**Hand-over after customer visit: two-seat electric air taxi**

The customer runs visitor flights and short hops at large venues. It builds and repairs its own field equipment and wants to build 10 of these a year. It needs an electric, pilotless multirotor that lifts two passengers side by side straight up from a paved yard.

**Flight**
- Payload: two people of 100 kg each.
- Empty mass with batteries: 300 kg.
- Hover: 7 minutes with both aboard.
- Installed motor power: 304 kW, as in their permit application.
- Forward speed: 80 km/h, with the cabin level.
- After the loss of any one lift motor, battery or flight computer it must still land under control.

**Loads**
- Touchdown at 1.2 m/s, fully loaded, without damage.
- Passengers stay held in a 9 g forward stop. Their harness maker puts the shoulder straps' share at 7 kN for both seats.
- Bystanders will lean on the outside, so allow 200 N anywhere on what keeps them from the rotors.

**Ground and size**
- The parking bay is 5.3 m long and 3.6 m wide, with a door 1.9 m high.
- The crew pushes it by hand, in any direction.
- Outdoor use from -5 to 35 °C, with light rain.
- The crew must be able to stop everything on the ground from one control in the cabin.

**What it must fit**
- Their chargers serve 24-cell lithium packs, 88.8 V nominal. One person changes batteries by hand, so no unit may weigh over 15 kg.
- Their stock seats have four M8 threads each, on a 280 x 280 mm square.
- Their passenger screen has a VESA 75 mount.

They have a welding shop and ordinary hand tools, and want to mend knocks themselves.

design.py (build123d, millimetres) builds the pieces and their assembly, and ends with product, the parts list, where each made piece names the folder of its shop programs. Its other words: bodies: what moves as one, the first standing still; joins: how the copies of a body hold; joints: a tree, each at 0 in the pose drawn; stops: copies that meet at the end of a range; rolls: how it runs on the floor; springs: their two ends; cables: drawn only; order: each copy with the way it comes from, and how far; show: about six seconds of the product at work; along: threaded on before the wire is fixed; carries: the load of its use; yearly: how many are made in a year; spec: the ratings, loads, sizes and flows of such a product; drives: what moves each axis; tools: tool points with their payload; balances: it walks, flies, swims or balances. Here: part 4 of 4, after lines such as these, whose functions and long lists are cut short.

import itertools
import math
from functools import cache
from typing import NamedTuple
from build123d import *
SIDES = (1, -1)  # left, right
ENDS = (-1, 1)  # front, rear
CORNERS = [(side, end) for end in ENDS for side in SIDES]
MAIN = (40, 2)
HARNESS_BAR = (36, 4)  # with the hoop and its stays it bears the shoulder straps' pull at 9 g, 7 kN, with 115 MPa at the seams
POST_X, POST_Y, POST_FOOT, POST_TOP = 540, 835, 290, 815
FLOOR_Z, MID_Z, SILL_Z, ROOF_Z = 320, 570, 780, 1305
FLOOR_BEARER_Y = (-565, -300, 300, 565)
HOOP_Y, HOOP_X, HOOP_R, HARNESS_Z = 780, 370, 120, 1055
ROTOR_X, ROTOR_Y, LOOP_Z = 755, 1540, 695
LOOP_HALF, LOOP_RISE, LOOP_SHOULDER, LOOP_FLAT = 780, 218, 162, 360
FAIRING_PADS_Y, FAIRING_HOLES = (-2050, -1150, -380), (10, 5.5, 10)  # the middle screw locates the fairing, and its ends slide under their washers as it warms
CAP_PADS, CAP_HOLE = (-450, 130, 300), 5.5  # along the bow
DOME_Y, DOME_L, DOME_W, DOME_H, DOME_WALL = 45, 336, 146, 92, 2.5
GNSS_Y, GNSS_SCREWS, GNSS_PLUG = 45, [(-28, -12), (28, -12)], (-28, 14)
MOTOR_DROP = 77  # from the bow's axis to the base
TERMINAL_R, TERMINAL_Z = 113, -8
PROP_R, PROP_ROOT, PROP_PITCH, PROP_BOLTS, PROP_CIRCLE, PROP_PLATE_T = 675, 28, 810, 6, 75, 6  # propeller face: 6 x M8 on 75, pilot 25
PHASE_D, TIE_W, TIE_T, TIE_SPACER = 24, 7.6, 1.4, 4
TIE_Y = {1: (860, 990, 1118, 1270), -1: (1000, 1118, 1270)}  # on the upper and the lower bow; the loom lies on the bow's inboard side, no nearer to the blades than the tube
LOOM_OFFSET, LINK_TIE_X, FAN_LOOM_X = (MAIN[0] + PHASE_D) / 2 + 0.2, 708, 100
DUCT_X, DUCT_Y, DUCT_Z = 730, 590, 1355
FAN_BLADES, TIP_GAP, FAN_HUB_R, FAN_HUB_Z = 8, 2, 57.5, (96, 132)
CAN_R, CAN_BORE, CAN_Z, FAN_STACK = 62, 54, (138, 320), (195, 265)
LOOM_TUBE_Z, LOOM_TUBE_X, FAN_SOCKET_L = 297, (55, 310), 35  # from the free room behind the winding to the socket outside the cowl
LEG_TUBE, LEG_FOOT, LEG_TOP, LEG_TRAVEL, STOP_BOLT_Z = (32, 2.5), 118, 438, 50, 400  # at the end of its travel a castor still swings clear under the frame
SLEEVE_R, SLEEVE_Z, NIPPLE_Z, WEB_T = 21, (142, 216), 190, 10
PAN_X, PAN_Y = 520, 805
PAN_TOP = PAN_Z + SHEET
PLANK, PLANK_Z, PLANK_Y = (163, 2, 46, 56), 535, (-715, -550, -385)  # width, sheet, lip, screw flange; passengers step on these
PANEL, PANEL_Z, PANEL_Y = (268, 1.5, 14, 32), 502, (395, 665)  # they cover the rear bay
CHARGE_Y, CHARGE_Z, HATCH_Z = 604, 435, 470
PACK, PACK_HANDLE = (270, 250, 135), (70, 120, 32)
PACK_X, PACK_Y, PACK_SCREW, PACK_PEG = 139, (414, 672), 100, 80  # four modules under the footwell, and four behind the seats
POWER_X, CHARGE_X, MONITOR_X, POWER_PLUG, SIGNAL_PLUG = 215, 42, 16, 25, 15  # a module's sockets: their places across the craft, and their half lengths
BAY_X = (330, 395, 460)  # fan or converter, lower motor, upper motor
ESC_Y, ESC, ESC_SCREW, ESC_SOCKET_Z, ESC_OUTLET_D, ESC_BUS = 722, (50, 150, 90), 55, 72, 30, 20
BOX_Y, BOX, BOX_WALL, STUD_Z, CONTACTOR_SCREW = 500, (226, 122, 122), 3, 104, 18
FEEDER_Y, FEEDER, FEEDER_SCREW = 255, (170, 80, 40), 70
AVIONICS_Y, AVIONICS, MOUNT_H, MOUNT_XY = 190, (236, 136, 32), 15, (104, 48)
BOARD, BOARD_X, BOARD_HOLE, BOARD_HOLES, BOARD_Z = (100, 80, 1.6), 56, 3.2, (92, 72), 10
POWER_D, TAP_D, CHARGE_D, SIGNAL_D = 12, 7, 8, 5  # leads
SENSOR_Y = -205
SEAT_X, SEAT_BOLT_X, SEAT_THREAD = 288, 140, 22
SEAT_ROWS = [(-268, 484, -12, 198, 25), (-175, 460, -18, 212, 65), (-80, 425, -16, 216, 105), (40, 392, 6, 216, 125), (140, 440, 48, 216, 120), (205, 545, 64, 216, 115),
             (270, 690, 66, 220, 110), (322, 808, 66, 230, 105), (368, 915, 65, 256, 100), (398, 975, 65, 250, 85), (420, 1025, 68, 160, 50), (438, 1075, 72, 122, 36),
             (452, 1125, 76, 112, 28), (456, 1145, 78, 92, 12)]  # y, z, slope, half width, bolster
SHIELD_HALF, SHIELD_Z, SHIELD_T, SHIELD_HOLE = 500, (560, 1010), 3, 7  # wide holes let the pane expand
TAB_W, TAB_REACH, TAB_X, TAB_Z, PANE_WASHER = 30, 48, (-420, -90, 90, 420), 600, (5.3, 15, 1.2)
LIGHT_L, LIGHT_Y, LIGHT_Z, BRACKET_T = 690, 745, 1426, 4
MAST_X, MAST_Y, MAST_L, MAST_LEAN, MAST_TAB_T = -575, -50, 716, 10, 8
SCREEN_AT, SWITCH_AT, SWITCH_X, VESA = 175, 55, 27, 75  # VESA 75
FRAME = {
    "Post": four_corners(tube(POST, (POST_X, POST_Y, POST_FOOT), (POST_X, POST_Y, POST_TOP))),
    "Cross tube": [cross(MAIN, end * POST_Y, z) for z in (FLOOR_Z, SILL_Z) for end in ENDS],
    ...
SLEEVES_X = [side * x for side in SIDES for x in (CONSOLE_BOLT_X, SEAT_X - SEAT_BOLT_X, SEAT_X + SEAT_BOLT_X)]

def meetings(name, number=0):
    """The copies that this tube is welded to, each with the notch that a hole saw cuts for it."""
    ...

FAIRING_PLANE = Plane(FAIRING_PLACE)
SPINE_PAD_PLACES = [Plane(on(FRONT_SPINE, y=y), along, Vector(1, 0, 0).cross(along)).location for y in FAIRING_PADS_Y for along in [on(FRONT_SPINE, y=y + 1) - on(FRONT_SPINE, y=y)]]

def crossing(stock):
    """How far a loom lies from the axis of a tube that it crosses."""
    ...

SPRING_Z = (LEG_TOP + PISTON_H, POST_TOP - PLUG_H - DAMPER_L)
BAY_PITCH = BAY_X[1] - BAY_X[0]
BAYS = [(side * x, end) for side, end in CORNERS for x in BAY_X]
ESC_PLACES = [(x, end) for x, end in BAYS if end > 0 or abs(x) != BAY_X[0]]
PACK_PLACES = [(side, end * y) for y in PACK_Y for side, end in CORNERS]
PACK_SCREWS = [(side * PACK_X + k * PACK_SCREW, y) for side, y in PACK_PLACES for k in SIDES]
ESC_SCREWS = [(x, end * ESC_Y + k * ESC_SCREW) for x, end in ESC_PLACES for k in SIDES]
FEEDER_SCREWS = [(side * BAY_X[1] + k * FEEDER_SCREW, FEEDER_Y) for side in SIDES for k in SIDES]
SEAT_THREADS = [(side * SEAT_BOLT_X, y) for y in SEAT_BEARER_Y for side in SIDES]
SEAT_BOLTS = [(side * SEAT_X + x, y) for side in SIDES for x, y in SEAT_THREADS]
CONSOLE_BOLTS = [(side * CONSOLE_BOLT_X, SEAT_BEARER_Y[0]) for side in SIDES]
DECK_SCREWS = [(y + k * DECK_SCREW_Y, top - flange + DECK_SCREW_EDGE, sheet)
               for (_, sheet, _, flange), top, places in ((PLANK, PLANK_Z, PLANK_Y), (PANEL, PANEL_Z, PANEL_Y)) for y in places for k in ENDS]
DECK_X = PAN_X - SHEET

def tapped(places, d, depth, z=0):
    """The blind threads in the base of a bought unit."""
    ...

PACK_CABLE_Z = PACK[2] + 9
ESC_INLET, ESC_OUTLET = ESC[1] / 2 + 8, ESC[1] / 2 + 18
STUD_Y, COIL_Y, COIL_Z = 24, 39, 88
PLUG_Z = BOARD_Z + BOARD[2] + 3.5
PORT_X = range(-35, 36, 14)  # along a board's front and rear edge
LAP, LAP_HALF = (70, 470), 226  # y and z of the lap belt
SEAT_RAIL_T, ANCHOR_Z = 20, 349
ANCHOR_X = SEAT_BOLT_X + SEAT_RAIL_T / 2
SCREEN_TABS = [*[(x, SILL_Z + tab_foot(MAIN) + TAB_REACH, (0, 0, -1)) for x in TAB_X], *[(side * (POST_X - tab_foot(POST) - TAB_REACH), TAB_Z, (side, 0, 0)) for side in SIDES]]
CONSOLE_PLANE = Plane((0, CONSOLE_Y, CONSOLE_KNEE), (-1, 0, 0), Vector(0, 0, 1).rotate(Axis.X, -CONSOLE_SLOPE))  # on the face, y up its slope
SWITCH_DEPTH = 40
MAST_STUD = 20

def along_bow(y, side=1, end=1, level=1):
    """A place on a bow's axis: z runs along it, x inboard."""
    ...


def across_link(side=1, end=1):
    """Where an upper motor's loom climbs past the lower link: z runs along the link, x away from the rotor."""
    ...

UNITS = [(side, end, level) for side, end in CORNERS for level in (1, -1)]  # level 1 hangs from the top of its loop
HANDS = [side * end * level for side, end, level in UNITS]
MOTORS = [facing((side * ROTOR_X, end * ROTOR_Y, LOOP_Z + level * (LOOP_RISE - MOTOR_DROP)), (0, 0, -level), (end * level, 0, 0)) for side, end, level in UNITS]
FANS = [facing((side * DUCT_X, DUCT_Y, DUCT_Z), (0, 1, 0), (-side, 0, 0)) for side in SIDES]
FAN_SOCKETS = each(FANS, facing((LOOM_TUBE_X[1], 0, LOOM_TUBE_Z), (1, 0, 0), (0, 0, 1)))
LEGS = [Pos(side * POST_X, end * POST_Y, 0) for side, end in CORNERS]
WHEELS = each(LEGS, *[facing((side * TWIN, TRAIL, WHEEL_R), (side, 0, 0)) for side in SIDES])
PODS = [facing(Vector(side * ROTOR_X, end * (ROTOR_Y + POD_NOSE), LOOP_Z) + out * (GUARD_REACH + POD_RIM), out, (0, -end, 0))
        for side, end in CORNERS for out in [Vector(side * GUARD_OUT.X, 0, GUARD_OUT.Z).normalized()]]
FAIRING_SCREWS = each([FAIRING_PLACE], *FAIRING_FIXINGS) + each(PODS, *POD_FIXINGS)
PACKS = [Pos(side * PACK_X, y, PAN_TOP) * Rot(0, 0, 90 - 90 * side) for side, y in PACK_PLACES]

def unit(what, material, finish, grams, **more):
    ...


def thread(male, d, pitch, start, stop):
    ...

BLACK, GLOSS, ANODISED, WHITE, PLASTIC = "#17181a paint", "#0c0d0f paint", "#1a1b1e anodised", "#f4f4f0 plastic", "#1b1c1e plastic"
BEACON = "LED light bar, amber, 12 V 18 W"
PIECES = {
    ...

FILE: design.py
    "Seat": unit("composite bucket seat with side mounts", "carbon", "#131314 plastic", 5400,
                 threads=[*tapped(SEAT_THREADS, 8, SEAT_THREAD, PAN_TOP),
                          *[thread(False, 8, 1.25, (side * ANCHOR_X, LAP[0], ANCHOR_Z), (side * (ANCHOR_X - SEAT_RAIL_T), LAP[0], ANCHOR_Z)) for side in SIDES]]),
    "Harness": unit("four-point harness of polyester webbing", "fabric", "#202022 fabric", 750),  # its buckle and end plates are steel
    "Touchscreen": unit("7 inch touchscreen 12 V 6 W, CAN, VESA 75", "ABS", "#0b0c10 plastic", 420, threads=tapped([(a * VESA / 2, b * VESA / 2) for a, b in CORNERS], 4, 9)),
    "Stop button": unit("emergency stop switch 22 mm with guard, four NC contacts 6 A", "PA6", "#c0281e plastic", 60, threads=[thread(True, 22, 1, (0, 0, 0), (0, 0, -SWITCH_DEPTH))]),
    "Key switch": unit("key switch 22 mm, four contacts 6 A", "zinc", "chrome", 70, threads=[thread(True, 22, 1, (0, 0, 0), (0, 0, -SWITCH_DEPTH))]),
    **dict.fromkeys(("Switch nut", "Socket nut"), unit("ring nut M22 x 1", "PA6", PLASTIC, 3, threads=[thread(False, 22, 1, (0, 0, 0), (0, 0, 6))])),
    "Light bar": unit(BEACON, "aluminium", ANODISED, 700, threads=[thread(False, 6, 1, (side * LIGHT_L / 2, 0, 0), (side * (LIGHT_L / 2 - 14), 0, 0)) for side in SIDES]),
    "Light lens": unit(BEACON, "PC", "#ff9a2a plastic", 120),
    "Radio mast": unit("mast antenna 2.4 GHz with CAN radio, 12 V 2 W", "PA6-GF30", PLASTIC, 260, threads=[thread(True, 8, 1.25, (0, 0, 0), (0, 0, -MAST_STUD))]),
    "GNSS antenna": unit("GNSS receiver with compass, 12 V 1 W, CAN", "ABS", PLASTIC, 90, threads=tapped(GNSS_SCREWS, 4, 9)),
}


def nth(name, k, per=1):
    """The copies of a piece in unit k, counted from 0, where each unit has so many."""
    return [f"{name}-{k * per + n + 1}" for n in range(per)]


def one(name, k=0):
    return f"{name}-{k + 1}"


def every(name, count):
    return nth(name, 0, count)


def parts(k, *names, **counted):
    return [one(name, k) for name in names] + [copy for name, per in counted.items() for copy in nth(name.replace("_", " "), k, per)]


def way(place, x=0, y=0, z=0):
    """A direction or shift in a place's own axes."""
    return [round(v, 4) for v in (place * Pos(x, y, z)).position - place.position]


def corner_name(side, end):
    return f"{'front' if end < 0 else 'rear'} {'left' if side > 0 else 'right'}"


ROTORS = [f"{corner_name(side, end)} {'upper' if level > 0 else 'lower'} rotor" for side, end, level in UNITS]
THRUSTERS = ["left fan", "right fan"]
STRUTS = [f"{corner_name(*corner)} leg" for corner in CORNERS]
CASTORS = [f"{corner_name(*corner)} castor" for corner in CORNERS]
ROLLERS = [f"{corner_name(side, end)} {'outer' if twin == side else 'inner'} wheel" for side, end in CORNERS for twin in SIDES]
PROPELLER_COPIES = [one("Propeller CCW" if hand > 0 else "Propeller CW", HANDS[:k].count(hand)) for k, hand in enumerate(HANDS)]
UNIT_BOWS = [one("Bow", k // 2 + 4 * (level < 0)) for k, (_, _, level) in enumerate(UNITS)]
LOOP_CAPS = [one("Loop cap left" if side > 0 else "Loop cap right", end > 0) for side, end in CORNERS]
HANDED = ("left", "right")
TIED_BOWS = [bow_ for bow_, (_, _, level) in zip(UNIT_BOWS, UNITS) for _ in TIE_Y[level]]
TIES = [*zip(every("Cable tie", len(TIED_BOWS)), TIED_BOWS), *zip(every("Cross tie", 6), every("Lower link", 4) + ["Cross tube-4"] * 2), *zip(every("Small cross tie", 2), ["Harness bar-1"] * 2)]
DECKS = every("Deck plank", len(PLANK_Y)) + every("Deck panel", len(PANEL_Y))

BODIES = {
    "frame": ["Post-1"],
    **{name: [PROPELLER_COPIES[k], *parts(k, "Motor shaft", "Motor bell", "Magnet ring", "Bearing spacer", "Bell shim", "Shaft nut", "Propeller plate",
                                          Motor_bearing_inner=2, Propeller_bolt=PROP_BOLTS)] for k, name in enumerate(ROTORS)},
    **{name: parts(k, "Fan shaft", "Fan magnets", "Fan spacer", "Fan key", "Fan hub", "Blade retainer", "Fan nut", "Spinner", "Spinner sleeve", "Spinner washer", "Spinner screw",
                   Fan_bearing_inner=2, Fan_blade=FAN_BLADES) for k, name in enumerate(THRUSTERS)},
    **{name: parts(k, "Leg", "Leg piston", "Leg plug", "Damper rod", Leg_collar=2, Collar_pin=2) for k, name in enumerate(STRUTS)},
    **{name: parts(k, "Arm sleeve", "Trailing arm", "Grease nipple", "Axle", Swivel_bush=2, Wheel_bearings=2, Axle_washer=2, Axle_nut=2) for k, name in enumerate(CASTORS)},
    **{name: parts(k, "Wheel rim", "Tyre") for k, name in enumerate(ROLLERS)},
}

JOINTS = [
    *[{"name": name, "type": "hinge", "on": "frame", "moves": name, "at": list(place.position), "axis": [0, 0, hand]} for name, place, hand in zip(ROTORS, MOTORS, HANDS)],
    *[{"name": name, "type": "hinge", "on": "frame", "moves": name, "at": list(place.position), "axis": [0, -1, 0]} for name, place in zip(THRUSTERS, FANS)],
    *[{"name": name, "type": "slide", "on": "frame", "moves": name, "at": list((place * Pos(0, 0, POST_FOOT)).position), "axis": [0, 0, 1], "range": [0, LEG_TRAVEL]}
      for name, place in zip(STRUTS, LEGS)],
    *[{"name": name, "type": "hinge", "on": STRUTS[k], "moves": name, "at": list((LEGS[k] * Pos(0, 0, sum(SLEEVE_Z) / 2)).position), "axis": [0, 0, 1]} for k, name in enumerate(CASTORS)],
    *[{"name": name, "type": "hinge", "on": CASTORS[k // 2], "moves": name, "at": list(WHEELS[k].position), "axis": [1, 0, 0]} for k, name in enumerate(ROLLERS)],
]

# All welds are TIG, with 5356 wire. Tubes that are bent are bought and bent in T4; only the bows are then aged, and the frame is used as welded:
# seams and T4 tubes yield at 110 MPa and break at 165, and full thrust brings 75.
# Glue is structural acrylic; in the motors it is retaining compound.
# Every screw in a tapped hole has thread locker. Propeller bolts take 16 N m, the bolts of the motor clamps 10; the legs' stop nuts and the fairings' screws are only nipped up.
WELDS = [
    *{(one(name, k), mate): 0 for name in FRAME for k in range(len(FRAME[name])) for mate, _ in meetings(name, k)},
    *[pair for k in range(4) for pair in ((one("Bow", k), one("Bow", k + 4)), parts(k, "Post plug", "Post"), parts(k, "Arm sleeve", "Trailing arm"))],
    *[parts(k, "Keel web", stay) for k in range(2) for stay in ("Outer keel stay", "Inner keel stay")],
    *[("Floor pan-1", bearer) for bearer in every("Floor bearer", len(FLOOR_BEARER_Y))],
    *[(sleeve, one("Seat bearer", k)) for k in range(2) for sleeve in nth("Bearer sleeve", k, len(SLEEVES_X))],
    *zip(every("Screen tab", len(SCREEN_TABS)), ["Cross tube-3"] * len(TAB_X) + every("Post", 2)),
    ("Post plug-5", "Keel-1"), ("Post plug-6", "Keel-2"), ("Roof plate-1", "Front spine-1"), ("Mast tab-1", "Rail-4"),
    *[(one("Tail shoe", k), f"{end} tail strut {hand}-1") for k, hand in enumerate(HANDED) for end in ("Front", "Rear")],
    *[(one(name, k), "Fan bar-1") for k in range(2) for name in ("Light bracket", "Bar flange")],
    *[(vane, one(name, k)) for k in range(2) for vane in nth("Vane", k, 3) for name in ("Fan can", "Duct liner")],
    *[parts(k, *pair) for k in range(2) for pair in (("Fan spar", "Fan can"), ("Fan spar", "Duct liner"), ("Fan spar", "Spar flange"), ("Front cowl", "Duct liner"),
                                                     ("Rear cowl", "Duct liner"), ("Front cowl", "Rear cowl"), ("Loom tube", "Fan can"), ("Loom tube", "Duct liner"))],
]
GLUED = [
    *[parts(k, *pair) for k in range(8) for pair in (("Lift stator", "Motor hub"), ("Magnet ring", "Motor bell"))],
    *[parts(k, *pair) for k in range(2) for pair in (("Fan stator", "Fan can"), ("Fan magnets", "Fan shaft"))],
    *[(one("Motor bearing outer", k), one("Motor hub", k // 2)) for k in range(16)],
    *[(one("Fan bearing outer", 2 * k), one("Fan can", k)) for k in range(2)],
    *[(pad, "Front spine-1") for pad in every("Spine pad", len(FAIRING_PADS_Y))],
    *[(pad, one("Bow", k)) for k in range(4) for pad in nth("Cap pad", k, len(CAP_PADS))],
    *[parts(k, rib, "Guard") for k in range(4) for rib in ("Pod nose rib", "Pod tail rib")],
    *[(f"End plate {hand}-1", "Tail blade-1") for hand in HANDED],
    ("Light lens-1", "Light bar-1"),
]
PRESSED = [
    *[parts(k, *pair) for k in range(8) for pair in (("Motor shaft", "Motor bell"), ("Dowel", "Clamp cap"))],
    *[(one("Motor bearing inner", k), one("Motor shaft", k // 2)) for k in range(16)],
    *[(one("Fan bearing inner", k), one("Fan shaft", k // 2)) for k in range(4)],
    *[parts(k, *pair) for k in range(4) for pair in (("Leg piston", "Leg"), ("Leg plug", "Leg"))],
    *[pair for k in range(8) for pair in (parts(k, "Collar pin", "Leg collar"), (one("Collar pin", k), one("Leg", k // 2)), (one("Swivel bush", k), one("Arm sleeve", k // 2)))],
    *[(one("Flange dowel", k), one("Bar flange", k // 2)) for k in range(4)],
    *[(nut, tray) for k, tray in enumerate(DECKS) for nut in nth("Deck nut", k, 4)],
    *[parts(k, "Stub plug", "Roof stub") for k in range(2)],
]
JOINS = [
    *[[*pair, kind] for kind, pairs in (("weld", WELDS), ("glue", GLUED), ("press", PRESSED)) for pair in pairs],
    *[[one(name, k), UNIT_BOWS[k], "clamp"] for k in range(8) for name in ("Motor saddle", "Clamp cap")],
    *[[*pair, "clamp"] for pair in TIES],
    *[[clamp, "Front spine-1", "clamp"] for clamp in every("Pad clamp", len(FAIRING_PADS_Y))],
    *[[one("Rib clamp", k), one("Guard", k // 2), "clamp"] for k in range(8)],
    *[[*parts(k, "Fan socket", "Loom tube"), "clamp"] for k in range(2)],
    ["Grab loop-1", "Roof stub-2", "tie"],
]


# ---------------------------------------------------------------- Cables

BEND = 3.6  # bend radius in diameters
OVER_PACKS, STUD_LEVEL, COIL_LEVEL, FEEDER_LEVEL = PAN_TOP + PACK_CABLE_Z, PAN_TOP + STUD_Z, PAN_TOP + COIL_Z, PAN_TOP + 12
SOCKET_LEVEL, BUS_LEVEL, MONITOR_LEVEL = PAN_TOP + ESC_SOCKET_Z, PAN_TOP + ESC[2] + 5, PAN_TOP + PACK[2] + 6
PORT_LEVEL = PAN_TOP + MOUNT_H + PLUG_Z
ORANGE = "#e2521b rubber"


def cable(d, corners, side=1, end=1, finish="black rubber"):
    """A cable along straights between its corners, which are rounded."""
    points = [Vector(side * x, end * y, z) for x, y, z in corners]
    ways = [(b - a).normalized() for a, b in zip(points, points[1:])]
    through = [(points[0], ways[0])]
    for corner, before, after in zip(points[1:], ways, ways[1:]):
        reach = BEND * d * math.tan(math.radians(before.get_angle(after)) / 2)
        through += [(corner - before * reach, before), (corner + after * reach, after)]
    through.append((points[-1], ways[-1]))
    return {"d": d, "finish": finish, "through": [["frame", [round(v, 1) for v in at], [round(v, 3) for v in heading]] for at, heading in through]}


def battery_leads(side, end):
    """A corner's inner module feeds its lower motor, and its outer module the upper one."""
    inner, outer = [y - POWER_PLUG for y in PACK_Y]
    runs = ((BAY_X[1], 340, [(POWER_X, inner), (POWER_X, 340)]), (BAY_X[2], 312, [(POWER_X, outer), (POWER_X, 620), (175, 540), (175, 312)]))
    return [cable(POWER_D, [*[(x, y, OVER_PACKS) for x, y in (*over, (285, across))], (335, across, STUD_LEVEL), (lane, across, STUD_LEVEL), (lane, BOX_Y - STUD_Y, STUD_LEVEL)], side, end, ORANGE)
            for lane, across, over in runs]


def feeder_tap(side, end, bay):
    """From the battery's terminal on a lift motor's contactor to the fan feeder; the front ones pass under the seat."""
    lane = bay - BAY_PITCH / 2
    last = min(lane, BAY_X[1])
    return cable(TAP_D, [(bay - 11, BOX_Y - 16, STUD_LEVEL), (lane, BOX_Y - 38, STUD_LEVEL), (lane, 412, STUD_LEVEL), (last, 350, FEEDER_LEVEL), (last, end * FEEDER_Y + FEEDER[1] / 2, FEEDER_LEVEL)],
                 side, end, ORANGE)


def inner_bay_leads(side):
    """From the feeder to the fan's contactor, and in the front box to the converter."""
    x = BAY_X[0]
    return [cable(POWER_D, [(x, FEEDER_Y + FEEDER[1] / 2, FEEDER_LEVEL), (x, 335, FEEDER_LEVEL), (x, 385, STUD_LEVEL), (x, BOX_Y - STUD_Y, STUD_LEVEL)], side, 1, ORANGE),
            cable(SIGNAL_D, [(x + 11, BOX_Y - 9, STUD_LEVEL), (BAY_X[1] - 11, BOX_Y - 9, STUD_LEVEL)], side, -1, ORANGE)]


def controller_lead(x, end):
    return cable(POWER_D, [(x, BOX_Y + STUD_Y, STUD_LEVEL), (x, 580, STUD_LEVEL), (x, 616, SOCKET_LEVEL), (x, ESC_Y - ESC_INLET, SOCKET_LEVEL)], 1, end, ORANGE)


def phase_loom(side, end, level):
    """From its plug outside the pan's end wall, in a loop round the corner post, and along the bow to the motor. An upper loom climbs behind the links, which fence it off from the blades."""
    lane, socket = BAY_X[2 if level > 0 else 1], LOOP_Z + level * (LOOP_RISE - MOTOR_DROP - TERMINAL_Z)
    tied = [(along_bow(y, level=level) * Pos(LOOM_OFFSET, 0, 0)).position for y in (870, 1179, 1298)]
    climb = sorted([(across_link() * Pos(crossing(MAIN), k * 46, 0)).position for k in SIDES], key=lambda point: point.Z)
    upper = [(lane, 945, SOCKET_LEVEL), (640, 870, 300), (750, 725, 420), *climb, tied[0] - (tied[1] - tied[0]).normalized() * 138]
    lower = [(lane, 950, SOCKET_LEVEL), (620, 915, 295), tied[0]]
    return cable(PHASE_D, [(lane, ESC_Y + ESC_OUTLET, SOCKET_LEVEL), *(upper if level > 0 else lower), *tied[1:], tied[2] + Vector(3, 44, -28 * level),
                           (ROTOR_X, 1388, socket), (ROTOR_X, ROTOR_Y - TERMINAL_R, socket)], side, end)


def fan_loom(side):
    """Up behind the seats, tied to the cross tube and the harness bar, to the fan's socket."""
    low, high, socket_y = POST_Y + crossing(MAIN), HOOP_Y + crossing(HARNESS_BAR), DUCT_Y + LOOM_TUBE_Z
    rise = [(low, SILL_Z - 80), (low, SILL_Z + 50), (high, HARNESS_Z - 50), (high, HARNESS_Z + 50), (socket_y, DUCT_Z)]
    return cable(PHASE_D, [(BAY_X[0], ESC_Y + ESC_OUTLET, SOCKET_LEVEL), (BAY_X[0], 920, SOCKET_LEVEL), *[(FAN_LOOM_X, y, z) for y, z in rise],
                           (DUCT_X - LOOM_TUBE_X[1] - FAN_SOCKET_L, socket_y, DUCT_Z)], side, 1, ORANGE)


def stator_leads(place):
    """A fan's three leads are pushed through the loom tube while the can is open, and crimped to the socket's pins."""
    winding = FAN_STACK[1] + 17
    runs = [[(-10, 42 * k, winding), *[(x, 5 * k, LOOM_TUBE_Z - 3) for x in (30, LOOM_TUBE_X[1])]] for k in SIDES] + [[(12, 41, winding), *[(x, 0, LOOM_TUBE_Z + 5.5) for x in (32, LOOM_TUBE_X[1])]]]
    return [cable(9, [(place * Pos(point)).position for point in run], finish=ORANGE) for run in runs]


def from_port(board, edge, port, side, *corners):
    """A lead from the front or rear edge of the left or right board, to corners on either side of the craft. Ports count from the right."""
    x, y = side * (board * BOARD_X + PORT_X[port]), AVIONICS_Y + edge * BOARD[1] / 2
    return cable(SIGNAL_D, [(x, y, PORT_LEVEL), (x, y + edge * 50, PORT_LEVEL), *corners], side)


def jumpers(lanes, half, y, z, side, end):
    return [cable(SIGNAL_D, [(a + half, y, z), (b - half, y, z)], side, end) for a, b in zip(lanes, lanes[1:])]


def to_console(x, y, depth):
    """The last two corners of a lead to a socket behind the console."""
    return [CONSOLE_PLANE.from_local_coords((-x, y, -deep)) for deep in (depth + 40, depth)]


def coil_leads(board):
    """A board has its own lead to each of the four boxes: to the inner unit on its own side, and to the outer one on the other."""
    leads, socket = [], BOX_Y - COIL_Y
    for side, port in ((-1, 0), (1, 5)):
        bay, shift = (BAY_X[0], 0) if side == board else (BAY_X[2], 8)
        front = [(125 - shift, 20), (125 - shift, -215 - shift), (bay, -250 - shift), (bay, -365)]
        rear = [(295, 280, COIL_LEVEL), (295, 385, COIL_LEVEL)] if side == board else [(bay, 280, COIL_LEVEL - 20)]
        leads += [from_port(board, -1, port, side, *[(x, y, PORT_LEVEL) for x, y in front], (bay, -410, COIL_LEVEL), (bay, -socket, COIL_LEVEL)),
                  from_port(board, 1, port, side, *rear, (bay, 420, COIL_LEVEL), (bay, socket, COIL_LEVEL))]
    return leads


def flight_bus(board):
    """One line through the front controllers, the board and the rear controllers: along the board's own wall to the outer one, and from there across the craft."""
    leads, y, wall, over = [], ESC_Y + board * ESC_BUS, DECK_X - 5, MONITOR_LEVEL + 9
    for end in ENDS:
        lanes = BAY_X[end < 0:]
        start = [(109, 20, PORT_LEVEL), (109, -231, PORT_LEVEL), (wall, -275, PORT_LEVEL)] if end < 0 else [(280, 280, 385), (wall, 280, 385)]
        across = [(lanes[0] - 12, y, BUS_LEVEL), (288, y, BUS_LEVEL), (288, y, over)]
        leads += [from_port(board, end, 1, board, *start, (wall, end * 628, PORT_LEVEL), (wall, end * 665, BUS_LEVEL), (wall, end * y, BUS_LEVEL), (BAY_X[2] + 12, end * y, BUS_LEVEL)),
                  cable(SIGNAL_D, across + [(-x, y, z) for x, y, z in reversed(across)], 1, end), *[lead for side in SIDES for lead in jumpers(lanes, 12, y, BUS_LEVEL, side, end)]]
    return leads


def signal_leads(side):
    inner, outer = PACK_Y
    charger = [(CHARGE_X, 275, MONITOR_LEVEL), (CHARGE_X, 235, 400), (CHARGE_X, 20, 400), (68, -30, 385), (68, -150, 385), (CHARGE_X, -230, 385), (CHARGE_X, -275, MONITOR_LEVEL)]
    return [
        *coil_leads(side), *flight_bus(side), *[lead for end in ENDS for lead in jumpers(BAY_X, 10, BOX_Y - COIL_Y + 5, COIL_LEVEL, side, end)],
        *[from_port(side, -1, port, side, (lane, 20, PORT_LEVEL), (lane, -160, PORT_LEVEL), *to_console(5 + switch * side * SWITCH_X, SWITCH_AT, SWITCH_DEPTH))
          for port, lane, switch in ((3, 77, 1), (4, 85, -1))],
        from_port(side, 1, 2, side, (MONITOR_X, 280, MONITOR_LEVEL), (MONITOR_X, inner - SIGNAL_PLUG, MONITOR_LEVEL)),
        *[cable(d, [(x, inner + SIGNAL_PLUG, MONITOR_LEVEL), (x, outer - SIGNAL_PLUG, MONITOR_LEVEL)], side, end) for d, x in ((SIGNAL_D, MONITOR_X), (CHARGE_D, CHARGE_X)) for end in ENDS],
        cable(CHARGE_D, [(CHARGE_X, inner - SIGNAL_PLUG, MONITOR_LEVEL), *charger, (CHARGE_X, SIGNAL_PLUG - inner, MONITOR_LEVEL)], side),
        cable(CHARGE_D, [(PAN_X - SWITCH_DEPTH, CHARGE_Y, CHARGE_Z), (315, CHARGE_Y, CHARGE_Z), (280, CHARGE_Y, 490), (170, CHARGE_Y, 490),
                         *[(x, y, MONITOR_LEVEL) for x, y in ((102, CHARGE_Y), (102, 725), (CHARGE_X, 725), (CHARGE_X, outer + SIGNAL_PLUG))]], side),
    ]


def accessory_leads():
    """The left board's line runs through the height sensor, its side's battery monitors and the radio; the right board's through the touchscreen, its monitors and the GNSS receiver."""
    front, rear = (MONITOR_X, SIGNAL_PLUG - PACK_Y[0], MONITOR_LEVEL), (MONITOR_X, PACK_Y[1] + SIGNAL_PLUG, MONITOR_LEVEL)
    sensor, gnss_x, gnss_y = PAN_TOP + 16, -GNSS_PLUG[0], DOME_Y + GNSS_Y + GNSS_PLUG[1]

    def out_astern(lane, x, rise):
        return [(lane, 725, MONITOR_LEVEL), (x, 780, HATCH_Z + rise), (x, 835, HATCH_Z + rise)]

    return [
        from_port(1, -1, 2, 1, (98, 20, PORT_LEVEL), (98, SENSOR_Y, sensor), (27, SENSOR_Y, sensor)),
        cable(SIGNAL_D, [(MONITOR_X, SENSOR_Y - 17, sensor), (MONITOR_X, -275, sensor), (MONITOR_X, -275, MONITOR_LEVEL), front]),
        from_port(-1, -1, 2, -1, (98, 20, PORT_LEVEL), (98, -200, PORT_LEVEL), *to_console(2.5, SCREEN_AT, 10)),
        cable(SIGNAL_D, [front, (MONITOR_X, -275, MONITOR_LEVEL), *to_console(-2.5, SCREEN_AT, 10)], -1),
        from_port(1, 1, 3, 1, (60, 280, MONITOR_LEVEL), *out_astern(60, 5.5, 3), (50, 808, SILL_Z), (50, 755, HARNESS_Z - 50), *[(50, LIGHT_Y - 8, z) for z in (ROOF_Z - 30, LIGHT_Z - 19)]),
        cable(SIGNAL_D, [rear, *out_astern(MONITOR_X, 0, 6), (-100, 815, 600), (-500, 790, 720), (-515, 722, SILL_Z + 35), (MAST_X, 450, SILL_Z + 35), (MAST_X, MAST_Y + 14, SILL_Z + 35)]),
        cable(SIGNAL_D, [rear, *out_astern(MONITOR_X, 5.5, 3), (50, 808, SILL_Z), (50, 755, HARNESS_Z - 50), (50, 755, ROOF_Z - 27), (gnss_x, 690, ROOF_Z - 22),
                         (0, 400, ROOF_Z - 22), (0, gnss_y + 55, ROOF_Z - 22), (gnss_x, gnss_y, ROOF_Z - 22), (gnss_x, gnss_y, ROOF_Z + 13)], -1),
    ]


def link_lead():
    """Joins the two boards' link ports, with its send and receive cores crossed. It dips under the other leads."""
    left, right = [PORT_X[4] + board * BOARD_X for board in SIDES]
    across, under, ramp = 280, PORT_LEVEL - 10, 32
    return from_port(1, 1, 4, 1, (left - ramp, across, under), (right + ramp, across, under), (right, across, PORT_LEVEL), (right, AVIONICS_Y + BOARD[1] / 2, PORT_LEVEL))


POWER_LEADS = [*[lead for corner in CORNERS for lead in battery_leads(*corner)], *[feeder_tap(*corner, bay) for corner in CORNERS for bay in BAY_X[1:]],
               *[lead for side in SIDES for lead in inner_bay_leads(side)], *[controller_lead(*bay) for bay in ESC_PLACES]]
MOTOR_LEADS = [*[phase_loom(*unit_) for unit_ in UNITS], *[fan_loom(side) for side in SIDES], *[lead for place in FANS for lead in stator_leads(place)]]


# ---------------------------------------------------------------- Order of assembly

ABOVE, BELOW, AHEAD, ASTERN = (0, 0, 1), (0, 0, -1), (0, -1, 0), (0, 1, 0)


def step(copies, heading=None, travel=0, **more):
    copies = [copies] if isinstance(copies, str) else list(copies)
    return {"put": copies, **({"from": list(heading), "travel": travel} if heading else {}), **more}


def routed(copies, *moves):
    return step(copies, path=[list(move) for move in moves])


def group(name, *steps):
    return {"group": name, "steps": list(steps)}


def bearing(name, k):
    return parts(k, f"{name} bearing outer", f"{name} bearing inner")


def welded(copies, *moves, turn=None):
    """A piece of the frame goes into the jig: its moves from its place outward, after a turn about a point, if it needs one."""
    return {**(routed(copies, *moves) if moves else step(copies)), **({"turn": dict(zip(("at", "axis", "angle"), turn))} if turn else {})}


FRAME_ORDER = [
    *[group(f"seat bearer {k + 1}", step(one("Seat bearer", k)), step(nth("Bearer sleeve", k, len(SLEEVES_X)), BELOW, 50)) for k in range(2)],
    welded("Post-1"), welded("Cross tube-1", (-50, 0, 0)), welded("Rail-2", (-50, 0, 0)),
    welded("Upright-2", (0, 0, 40), (-50, 0, 0)), welded("Cross tube-3", (0, 0, 100)), welded("Rail-4", (-50, 0, 0)),
    welded("Side diagonal-4", (0, 40, 0), (-71, 0, -71)), welded("Dash strut left-1", (0, 0, 50)), welded("Front spine-1", (0, 0, 500)),
    welded("Roll hoop-1", (0, 100, 0)), welded("Hoop stay-1", (0, 71, -71)), welded("Hoop stay-2", (0, 71, -71)),
    welded("Harness bar-1", (0, 0, -40), (0, 100, 0)), welded("Hoop diagonal-2", (40, 0, 0), (778, 0, -778)), welded("Dash strut right-1", (-40, 0, 0), (0, 0, 550)),
    welded("Floor bearer-1", (142, -1, -50)), welded("Floor pan-1", (0, 0, 40), (1250, 0, 0)), welded("Post-2", (0, 0, -550)),
    welded("Floor bearer-2", (142, -1, -50)), welded("Hoop diagonal-1", (88, 54, -282)), welded("Floor bearer-3", (142, -1, -50)),
    welded("Floor bearer-4", (142, -1, -50)), welded("@seat bearer 1", (142, -1, -50)), welded("@seat bearer 2", (142, -1, -50)),
    welded("Rail-1", (0, 30, 0), (80, 0, 0)), welded("Rail-3", (202, 202, -202)),
    welded("Upright-1", (197, 44, 565)), welded("Upright-3", (197, 44, 565)), welded("Side diagonal-1", (86, 19, -492)),
    welded("Side diagonal-3", (0, 1050, 0)), welded("Side diagonal-5", (0, 700, 0)), welded("Side diagonal-7", (0, 250, 0)),
    welded("Front diagonal-1", (212, 0, 212)), welded("Mid rail-1", (0, 1650, 0)), welded("Post-3", (0, 50, 0)),
    welded("Cross tube-2", (-75, 30, -59)), welded("Cross tube-4", (-130, 44, -60)),
    welded("Upright-4", (-200, -9, 566)), welded("Side diagonal-2", (-75, 44, -492)),
    welded("Side diagonal-6", (-75, 44, -492)), welded("Side diagonal-8", (-75, 44, -492)), welded("Front diagonal-2", (-212, 0, 212)),
    welded("Mid rail-2", (0, 1700, 0)), welded("Post-4", (0, 0, -550)), welded("Rear diagonal-1", (202, -202, 202)),
    welded("Rear diagonal-2", (-202, -202, 202)), welded("Upper link-1", (200, 0, 0)), welded("Front short brace left-1", (800, 0, 0)),
    welded("Front long brace left-1", (783, -143, 81)), welded("Bow-1", (47, 16, 6)), welded("Upper link-2", (-200, 0, 0)),
    welded("Front centre post-1", (0, 0, -850)), welded("Truss rail-5", (-35, -35, 0)), welded("Keel-1", (-653, -1557, -201)),
    welded("Front short brace right-1", (-800, 0, 0)), welded("Front long brace right-1", (-784, -310, 108)), welded("Truss rail-6", (-35, -35, 0)),
    welded("Bow-2", (-47, 16, 3)), welded("Upper link-3", (266, -63, -124)), welded("Bow-3", (93, -32, 16)),
    welded("Upper link-4", (-257, -60, -143)), welded("Rear long brace left-1", (-1550, 0, 0)), welded("Rear short brace left-1", (-1550, 0, 0)),
    welded("Rear spine-1", (-804, 257, -101)), welded("Rear centre post-1", (0, 0, -800)), welded("Truss rail-7", (-35, 35, 0)),
    welded("Keel-2", (-701, 1538, -182)), welded("Rear long brace right-1", (-800, 0, 0)), welded("Rear short brace right-1", (-787, -47, -136)),
    welded("Truss rail-8", (-35, 35, 0)), welded("Bow-4", (-95, -33, 2)), welded("Lower link-1", (250, 0, 0)),
    welded("Keel brace right-2", (800, 0, 0)), welded("Outer keel stay-1", (800, 0, 0)), welded("Keel web-1", (750, 0, 0)),
    welded("Inner keel stay-1", (800, 0, 0)), welded("Truss lacing-1", (-45, -30, -140)), welded("Truss lacing-5", (-45, -30, -140)),
    welded("Truss rail-1", (35, -35, -87)), welded("Bow-5", (94, 32, -8)), welded("Lower link-2", (-250, 0, 0)),
    welded("Keel brace left-2", (-800, 0, 0)), welded("Outer keel stay-2", (-800, 0, 0)), welded("Keel web-2", (-750, 0, 0)),
    welded("Inner keel stay-2", (-800, 0, 0)), welded("Truss lacing-2", (-45, -30, -140)), welded("Truss lacing-6", (-45, -30, -140)),
    welded("Truss rail-2", (-32, -38, -87)), welded("Bow-6", (-93, 33, -15)), welded("Lower link-3", (250, 0, 0)),
    welded("Keel brace left-1", (800, 0, 0)), welded("Outer keel stay-3", (800, 0, 0)), welded("Inner keel stay-3", (800, 0, 0)),
    welded("Truss lacing-3", (2, 43, -144)), welded("Truss lacing-7", (2, 43, -144)), welded("Truss rail-3", (38, 32, -87)),
    welded("Bow-7", (94, -33, -5)), welded("Lower link-4", (-250, 0, 0)), welded("Keel brace right-1", (-800, 0, 0)),
    welded("Outer keel stay-4", (-800, 0, 0)), welded("Inner keel stay-4", (-800, 0, 0)), welded("Truss lacing-4", (2, 43, -144)),
    welded("Truss lacing-8", (2, 43, -144)), welded("Truss rail-4", (-37, 34, -86)), welded("Bow-8", (-93, -32, -18)),
    welded("Roof stay-1", (58, -58, 58)), welded("Roof stay-2", (-58, -58, 58)), welded("Canopy stay left-1", (0, 354, 354)),
    welded("Roof stub-1", (58, 58, 58)), welded("Canopy stay right-1", (0, 354, 354)), welded("Roof stub-2", (-58, 58, 58)),
    welded(every("Fan bar stub", 4), (0, 0, 50)), welded("Fan bar-1", (0, 0, 50)),
    welded("Guard-1", (50, 0, 0)), welded("Guard-2", (-50, 0, 0)), welded("Guard-3", (800, 0, 0)),
    welded("Guard-4", (-800, 0, 0)), welded("Guard gusset-1", (173, -12, -415)), welded("Guard gusset-2", (-180, 5, -413)),
    welded("Guard gusset-3", (173, -12, -415)), welded("Guard gusset-4", (-180, 5, -413)), welded("Guard gusset-5", (58, -58, -58)),
    welded("Guard gusset-6", (-58, -58, -58)), welded("Guard gusset-7", (58, 58, -58)), welded("Guard gusset-8", (-58, 58, -58)),
    welded("Front tail strut left-1", (0, 300, 0)), welded("Front tail strut right-1", (0, 300, 0)), welded("Rear tail strut left-1", (0, 250, 0)),
    welded("Rear tail strut right-1", (0, 250, 0)), welded("Post plug-1", (0, 0, 600)), welded("Post plug-2", (0, 0, 600)),
    welded("Post plug-3", (0, 0, 600)), welded("Post plug-4", (0, 0, 600)), welded("Post plug-5", (0, 0, 600)),
    welded("Post plug-6", (0, 0, 600)), welded("Screen tab-1", (0, 0, 600)), welded("Screen tab-2", (0, 0, 600)),
    welded("Screen tab-3", (0, 0, 600)), welded("Screen tab-4", (0, 0, 600)), welded("Screen tab-5", (0, -354, -354)),
    welded("Screen tab-6", (0, -354, -354)), welded("Roof plate-1", (0, 0, 100)), welded("Mast tab-1", (0, 0, 600)),
    welded("Tail shoe-1", (0, 0, 350)), welded("Tail shoe-2", (0, 0, 350)), welded("Light bracket-1", (0, 0, 50)),
    welded("Light bracket-2", (0, 0, 100)), welded("Bar flange-1", (1150, 0, 0)), welded("Bar flange-2", (-1150, 0, 0)),
    *[step(nth("Flange dowel", k, 2), (side, 0, 0), 1150) for k, side in enumerate(SIDES)],
]


def leg_steps(k):
    left, right, end = (1, 0, 0), (-1, 0, 0), CORNERS[k][1]
    (foot, head), (foot_pin, head_pin), (low_bush, high_bush) = [nth(name, k, 2) for name in ("Leg collar", "Collar pin", "Swivel bush")]
    return [
        group(f"trailing arm {k + 1}", step(one("Arm sleeve", k)), step(one("Trailing arm", k), ASTERN, 20), step(low_bush, BELOW, 70), step(high_bush, ABOVE, 30),
              step(one("Grease nipple", k), AHEAD, 20)),
        group(f"leg {k + 1}", step(one("Leg", k)), step(one("Leg bush", k), ABOVE, 230), step(one("Leg piston", k), ABOVE, 30), step(one("Leg spring", k), ABOVE, 20),
              step(parts(k, "Damper rod", "Damper body"), ABOVE, 240), step(head, BELOW, 120), step(head_pin, left, 50), step(f"@trailing arm {k + 1}", BELOW, 120),
              step(foot, BELOW, 50), step(foot_pin, left, 50), step(one("Leg plug", k), BELOW, 40)),
        step(f"@leg {k + 1}", BELOW, 540),
        routed(one("Stop bolt", k), (65, 0, 0), (0, end * 60, 0), (0, 0, -450)), routed(one("Stop nut", k), (-17, 0, 0), (0, end * 60, 0), (0, 0, -450)),
        step(one("Axle", k), left, 260),
        *[s for n, side in zip((2 * k, 2 * k + 1), (left, right))
          for s in (step(parts(n, "Wheel bearings", "Wheel rim", "Tyre"), side, 140), step(one("Axle washer", n), side, 40), step(one("Axle nut", n), side, 40))],
    ]


def lift_steps(k):
    (side, _, level), out, back = UNITS[k], way(MOTORS[k], z=1), way(MOTORS[k], z=-1)
    return [
        group(f"bell {k + 1}", step(one("Motor bell", k)), step(one("Motor shaft", k), out, 110), step(one("Magnet ring", k), back, 85), step(one("Bell shim", k), back, 90)),
        group(f"lift unit {k + 1}", step(one("Motor hub", k)), step(one("Lift stator", k), out, 90), step(bearing("Motor", 2 * k + 1), out, 20), step(one("Bearing spacer", k), back, 75),
              step(bearing("Motor", 2 * k), back, 50), step(f"@bell {k + 1}", out, 90), step(one("Shaft nut", k), back, 40), step(PROPELLER_COPIES[k], out, 50),
              step(one("Propeller plate", k), out, 20), step(nth("Propeller bolt", k, PROP_BOLTS), out, 60)),
        group(f"clamp {k + 1}", step(one("Clamp cap", k)), step(one("Dowel", k), out, 30)),
        routed(one("Motor saddle", k), way(MOTORS[k], z=24), (side * 250, 0, 0), (0, 0, level * 1000)),
        step(f"@clamp {k + 1}", back, 60), step(nth("Cap screw", k, 2), back, 60),
        routed(f"@lift unit {k + 1}", way(MOTORS[k], z=25), (side * 72, 0, 0), way(MOTORS[k], z=-15), (side * 230, 0, 0), (0, 0, level * 1000)), step(nth("Clamp bolt", k, 4), back, 130),
    ]

def fan_steps(k):
    inboard, outboard = way(FANS[k], x=1), way(FANS[k], x=-1)
    return [
        group(f"fan rotor {k + 1}", step(one("Fan shaft", k)), step(one("Fan magnets", k), AHEAD, 210)),
        group(f"impeller {k + 1}", step(one("Fan hub", k)), step(nth("Fan blade", k, FAN_BLADES), AHEAD, 70)),
        group(f"fan {k + 1}", step(one("Fan can", k)), step(nth("Vane", k, 3), ASTERN, 130), step(one("Duct liner", k), AHEAD, 500), step(one("Fan spar", k), inboard, 160),
              step(one("Front cowl", k), AHEAD, 200), step(one("Rear cowl", k), ASTERN, 330), step(one("Spar flange", k), inboard, 20), step(one("Loom tube", k), inboard, 290),
              step(bearing("Fan", 2 * k), ASTERN, 360), step(one("Fan stator", k), ASTERN, 340), step(f"@fan rotor {k + 1}", ASTERN, 440), step(bearing("Fan", 2 * k + 1), ASTERN, 220),
              step(one("Fan socket", k), inboard, 50), step(one("Socket screw", k), way(FAN_SOCKETS[k], y=1), 320), step(one("Wave washer", k), ASTERN, 220),
              step(one("End shield", k), ASTERN, 220), step(nth("Shield screw", k, 4), ASTERN, 220), step(one("Tail cone", k), ASTERN, 200), step(nth("Cone screw", k, 2), ASTERN, 220),
              step(one("Fan spacer", k), AHEAD, 160), routed(one("Fan key", k), way(FANS[k], x=10), (0, -150, 0)), step(f"@impeller {k + 1}", AHEAD, 160),
              step(one("Blade retainer", k), AHEAD, 110), step(one("Fan nut", k), AHEAD, 110), step(one("Spinner", k), AHEAD, 110),
              *[step(one(name, k), AHEAD, 100) for name in ("Spinner sleeve", "Spinner washer", "Spinner screw")]),
        step(f"@fan {k + 1}", outboard, 700), step(nth("Flange screw", k, 4), inboard, 20),
    ]


def out_of_bay(copies, side, y, lift):
    """Lifted out of the footwell, or out of the bay behind the seats, and over the sill."""
    return routed(copies, (0, 0, lift), (0, math.copysign(590, y) - y, 0), (0, 0, 480 - lift), (side * 1700, 0, 0), (0, 0, 800))


def battery_step(k):
    side, y = PACK_PLACES[k]
    return out_of_bay(one("Battery module", k), side, y, 10 if abs(y) == PACK_Y[0] else 165)


def deck_steps(k):
    y = (PLANK_Y + PANEL_Y)[k]
    return [group(f"deck {k + 1}", step(DECKS[k]), *[step(nth("Deck nut", k, 4)[n::2], (-side, 0, 0), 10) for n, side in enumerate(SIDES)]),
            out_of_bay(f"@deck {k + 1}", 1, y, 20 if y == PANEL_Y[0] else 70)]


def over_sill(copies, side, lift):
    return routed(copies, (0, 0, lift), (side * 1300, 0, 0), (0, 0, 800))


def box_steps(k):
    side, end = CORNERS[k]
    units = [one("Contactor", ESC_PLACES.index(bay)) if bay in ESC_PLACES else one("Converter", k) for bay in BAYS[3 * k:3 * k + 3]]
    plugs = [step(plug, (0, face, 0), 15) for plug, face in zip(nth("Blind plug", k, 2), ENDS) if end < 0]
    return [group(f"contactor box {k + 1}", step(one("Contactor case", k)), step(units, ABOVE, 130), step(one("Inlet grommet", k), (0, -end, 0), 10), step(one("Outlet grommet", k), (0, end, 0), 10),
                  *plugs, step(one("Contactor lid", k), ABOVE, 10), step(nth("Contactor lid screw", k, 2), ABOVE, 20)),
            over_sill(f"@contactor box {k + 1}", side, 480), step(nth("Contactor screw", k, 6), BELOW, 30)]


def cabin_steps():
    behind = [-v for v in CONSOLE_PLANE.z_dir]
    return [
        *[s for k, side in enumerate(SIDES) for s in (step(one("Charge socket", k), (side, 0, 0), 60), routed(one("Socket nut", k), (-side * 60, 0, 0), (0, 0, 1400)))],
        step("Wall grommet-1", ASTERN, 10),
        *[step([one("Grommet", k) for k, bay in enumerate(ESC_PLACES) if bay[1] == end], (0, end, 0), 10) for end in ENDS],
        *[routed(one("Motor controller", k), (0, -end * 22, 0), (0, 0, 480), (0, -end * 150, 0), (math.copysign(1300, x), 0, 0), (0, 0, 800)) for k, (x, end) in enumerate(ESC_PLACES)],
        step(every("Controller screw", len(ESC_SCREWS)), BELOW, 30),
        *[s for k in range(4) for s in box_steps(k)],
        *[over_sill(one("Fan feeder", k), side, 480) for k, side in enumerate(SIDES)], step(every("Feeder screw", len(FEEDER_SCREWS)), BELOW, 30),
        over_sill("Height sensor-1", 1, 480), step(every("Sensor screw", 2), BELOW, 30),
        group("avionics", step("Avionics case-1"), step(every("Rubber mount", 4), BELOW, 20), step(every("Mount nut", 4), ABOVE, 60), step(every("Flight board", 2), ABOVE, 60),
              step(every("Board screw", 8), ABOVE, 60), *[step(nth("Lead grommet", k, 2), heading, 10) for k, heading in enumerate((ASTERN, AHEAD))],
              step("Avionics lid-1", ABOVE, 20), step(every("Avionics lid screw", 4), ABOVE, 20)),
        over_sill("@avionics", 1, 480), step(every("Mount screw", 4), BELOW, 30),
        group("console", step("Console-1"), step(["Touchscreen-1", "Stop button-1", "Key switch-1"], CONSOLE_PLANE.z_dir, 60), step(every("Screen screw", 4) + every("Switch nut", 2), behind, 50)),
        *[routed(one("Seat", k), (0, 0, 20), (0, -55, 0), (0, 0, 240), (side * 16, 0, 0), (0, 0, 125), (side * 54, 0, 60), (0, 0, 30), (side * 1300, 0, 0), (0, 0, 800)) for k, side in enumerate(SIDES)],
        step(every("Harness", 2), in_place="threaded"),
        *[routed(nth("Belt bolt", k, 2), (side * 25, 0, 0), (0, -430, 0), (0, 0, 480), (side * 1700, 0, 0), (0, 0, 800)) for k, side in enumerate(SIDES)],
        routed("@console", (0, 0, 40), (0, -300, 0), (300, 0, 0), (0, 0, 440), (1300, 0, 0), (0, 0, 800)),
        step(every("Bearer washer", len(SEAT_BOLTS + CONSOLE_BOLTS)), BELOW, 20), step(every("Seat bolt", len(SEAT_BOLTS)) + every("Console bolt", 2), BELOW, 80),
        routed(every("Console nut", 2), (0, 0, 40), (0, -400, 0), (0, 0, 440), (1700, 0, 0), (0, 0, 800)),
        *[battery_step(k) for k in range(len(PACKS))], step(every("Battery screw", len(PACK_SCREWS)), BELOW, 30),
        *[s for k in range(len(DECKS)) for s in deck_steps(k)], *[step(nth("Deck screw", k, len(DECK_SCREWS)), (side, 0, 0), 60) for k, side in enumerate(SIDES)],
        {**routed("Windscreen-1", (2200, 0, 0)), "turn": {"at": [0, -POST_Y - 25, SHIELD_Z[1]], "axis": [1, 0, 0], "angle": -90}},
        *[step(every(f"Windscreen {name}", len(SCREEN_TABS)), heading, 30) for name, heading in (("washer", AHEAD), ("screw", AHEAD), ("nut", ASTERN))],
        group("light", step("Light bar-1"), step("Light lens-1", AHEAD, 20)), step("@light", ABOVE, 100), *[step(one("Light screw", k), (side, 0, 0), 30) for k, side in enumerate(SIDES)],
        step(["Radio mast-1", "GNSS antenna-1"], ABOVE, 900), step(["Mast nut-1", *every("Antenna screw", 2)], BELOW, 30),
    ]


def skin_steps():
    return [
        step("Roof dome-1", ABOVE, 400), step(every("Dome screw", 2), BELOW, 30), *[step(one("Stub plug", k), (side, 0, 0), 30) for k, side in enumerate(SIDES)],
        *[step(one("Spine pad", k), way(place, z=1), 800) for k, place in enumerate(SPINE_PAD_PLACES)], step(every("Pad clamp", len(FAIRING_PADS_Y)), in_place="threaded"),
        step("Spine fairing-1", FAIRING_PLANE.z_dir, 1200), step([tie for tie, _ in TIES] + ["Grab loop-1"], in_place="tied"),
        *[s for k, (side, _) in enumerate(CORNERS) for s in (
            step(nth("Cap pad", k, len(CAP_PADS)), (side, 0, 0), 900), step(LOOP_CAPS[k], (side, 0, 0), 900), step(nth("Loop cap screw", k, len(CAP_PADS)), (side, 0, 0), 900),
            step(parts(k, "Pod nose rib", "Pod tail rib"), way(PODS[k], z=1), 100), step(nth("Rib clamp", k, 2), in_place="threaded"), step(one("Pod", k), way(PODS[k], z=1), 100))],
        *[step(one(name, k), way(place, z=1), 800) for k, place in enumerate(FAIRING_SCREWS) for name in ("Fairing washer", "Fairing screw")],
        group("tail", step("Tail blade-1"), *[step(f"End plate {hand}-1", (side, 0, 0), 80) for hand, side in zip(HANDED, SIDES)]),
        step("@tail", ABOVE, 700), step(every("Blade screw", 4), BELOW, 25),
    ]


ORDER = [*FRAME_ORDER, *cabin_steps(), *[s for k in range(4) for s in leg_steps(k)], *[s for k in range(8) for s in lift_steps(k)], *fan_steps(0), *fan_steps(1), *skin_steps()]

OCCUPANT_KG, PEAK_THRUST, FAN_THRUST = 100, 1030, 285  # thrust in newtons a rotor


def spun(rotor_turns, fan_turns=0):
    return {**{name: 360 * rotor_turns for name in ROTORS}, **{name: 360 * fan_turns for name in THRUSTERS}}


product = {
    "name": "Two-seat autonomous air taxi",
    "yearly": 10,
    "pieces": PIECES,
    "bodies": BODIES,
    "joins": JOINS,
    "joints": JOINTS,
    "stops": [{"joint": name, "at": at, "between": parts(k, *pair)} for k, name in enumerate(STRUTS) for at, pair in ((0, ("Leg", "Stop bolt")), (LEG_TRAVEL, ("Damper rod", "Damper body")))],
    "springs": [{"copy": one("Leg spring", k), "from": [name, list((LEGS[k] * Pos(0, 0, SPRING_Z[0])).position)], "to": ["frame", list((LEGS[k] * Pos(0, 0, SPRING_Z[1])).position)]}
                for k, name in enumerate(STRUTS)],
    "rolls": {"along": [0, -1, 0], "wheels": [[name, one("Tyre", k)] for k, name in enumerate(ROLLERS)]},
    # With two aboard and 25 kg of cable, 560 kg hover at 2,520 rpm, 64 N m and 17 kW a rotor, the rear ones at 67 N m; 3,100 rpm asks 95 N m and lifts 840 kg.
    # With a rear rotor out, the other three there give 3,090 N for the 2,860 N needed to land. A fan takes 18 N m at 5,800 rpm.
    "drives": [
        *[{"joint": name, "by": parts(k, "Lift stator", "Magnet ring"), "rated": 80, "peak": 110, "speed": 3100 * 6, "brake": False} for k, name in enumerate(ROTORS)],
        *[{"joint": name, "by": parts(k, "Fan stator", "Fan magnets"), "rated": 18, "peak": 25, "speed": 5800 * 6, "brake": False} for k, name in enumerate(THRUSTERS)],
    ],
    "tools": [{"on": one("Seat", k), "at": [side * SEAT_X, SEAT_ROWS[3][0], SEAT_ROWS[3][1]], "payload_kg": OCCUPANT_KG} for k, side in enumerate(SIDES)],
    "carries": [{"on": [seat], "newtons": 10 * OCCUPANT_KG} for seat in every("Seat", 2)],
    "balances": True,
    # Electrics
    # Traction: eight rails of 88.8 V (100 V full), each from one battery module with its own fuse and monitor, 500 A at most, and insulated from the frame.
    #   Each lift motor has a rail to itself: flat twin lead 2 x 50 mm2, a 500 A contactor and controller, and a silicone loom of 3 x 35 mm2. It draws 220 A in hover, 430 A at peak.
    #   Each fan draws its 145 A from all four modules of its side: taps of 2 x 10 mm2, fused at the terminal, meet in the feeder, which blocks back-feed and holds each to 60 A.
    #   So the fullest module gives most, and none gives over 490 A. The fan has its own contactor and controller, and a loom of 3 x 35 mm2 that is plugged at both ends.
    #   The rear modules hold 6.9 minutes of hover, and the boards land the craft before any module falls below a quarter, after 5.1.
    #   Under way the rotors save more than the fans' 36 A a module.
    #   A contactor breaks the plus core; the minus core runs on past it, though both are drawn to its terminals
    #   The motors have no encoders and no brakes: the controllers read back-EMF and brake electrically. Their logic and cooling fans run from their own rails.
    #   Each side's socket charges its four modules, a pair of poles each, through their protection. A module's power plug is its service disconnect.
    # 12 V: two systems that share no supply, each a converter on a front module and a flight board. Either flies the craft alone, on 4.1 A at most of its converter's 8 A.
    #   A board has a fuse each for its logic, the coils, its front and its rear accessories, and the light bar.
    #   Each board feeds all ten contactor coils (1.7 A) by leads of its own, and the two feeds meet only behind the diodes in each contactor.
    #   A coil takes 3.8 A while it pulls in, so a board has a switch for each box: both boards together close one box after another, the rear ones first.
    # Commands: each board has its own flight CAN, one line through all ten controllers and nothing else, ended with 120 ohm in the last plug at each end.
    #   Monitors, sensors, touchscreen and radio are on a second CAN line of each board, ended likewise. The link between the boards is a serial pair behind resistors.
    # Stop: on the ground the stop button opens each board's coil feed twice, by a contact in it and by one that the processor reads; the key switches the converters off.
    #   In flight the boards bridge both, and either only calls for a landing.
    #   Until the leg switches are in, a faulty board can bridge them on the ground too.
    # Only the motors' looms are drawn with their ties
    "cables": [*POWER_LEADS, *MOTOR_LEADS, *signal_leads(1), *signal_leads(-1), *accessory_leads(), link_lead()],
    "order": ORDER,
    "show": [
        {"light": True, "seconds": 0.5},
        {"move": {**dict.fromkeys(STRUTS, LEG_TRAVEL * 0.6), **dict.fromkeys(CASTORS, 30)}, "seconds": 0.7},
        {"move": {**spun(2), **dict.fromkeys(STRUTS + CASTORS, 0)}, "seconds": 1.5},
        {"move": spun(6, 4), "seconds": 2, "steady": True},
        {"move": {**spun(8, 7), "roll": 600}, "seconds": 1.5},
    ],
    "spec": {"grams": 300000, "volts": 88.8, "watts": 304000, "run_hours": 0.12, "mates": [["Console-1", "VESA 75"]],
             "loads": [{"on": "Motor hub-1", "newtons": PEAK_THRUST, "way": [0, 0, 1]}, {"on": "Fan can-1", "newtons": FAN_THRUST, "way": [0, -1, 0]}]},
}
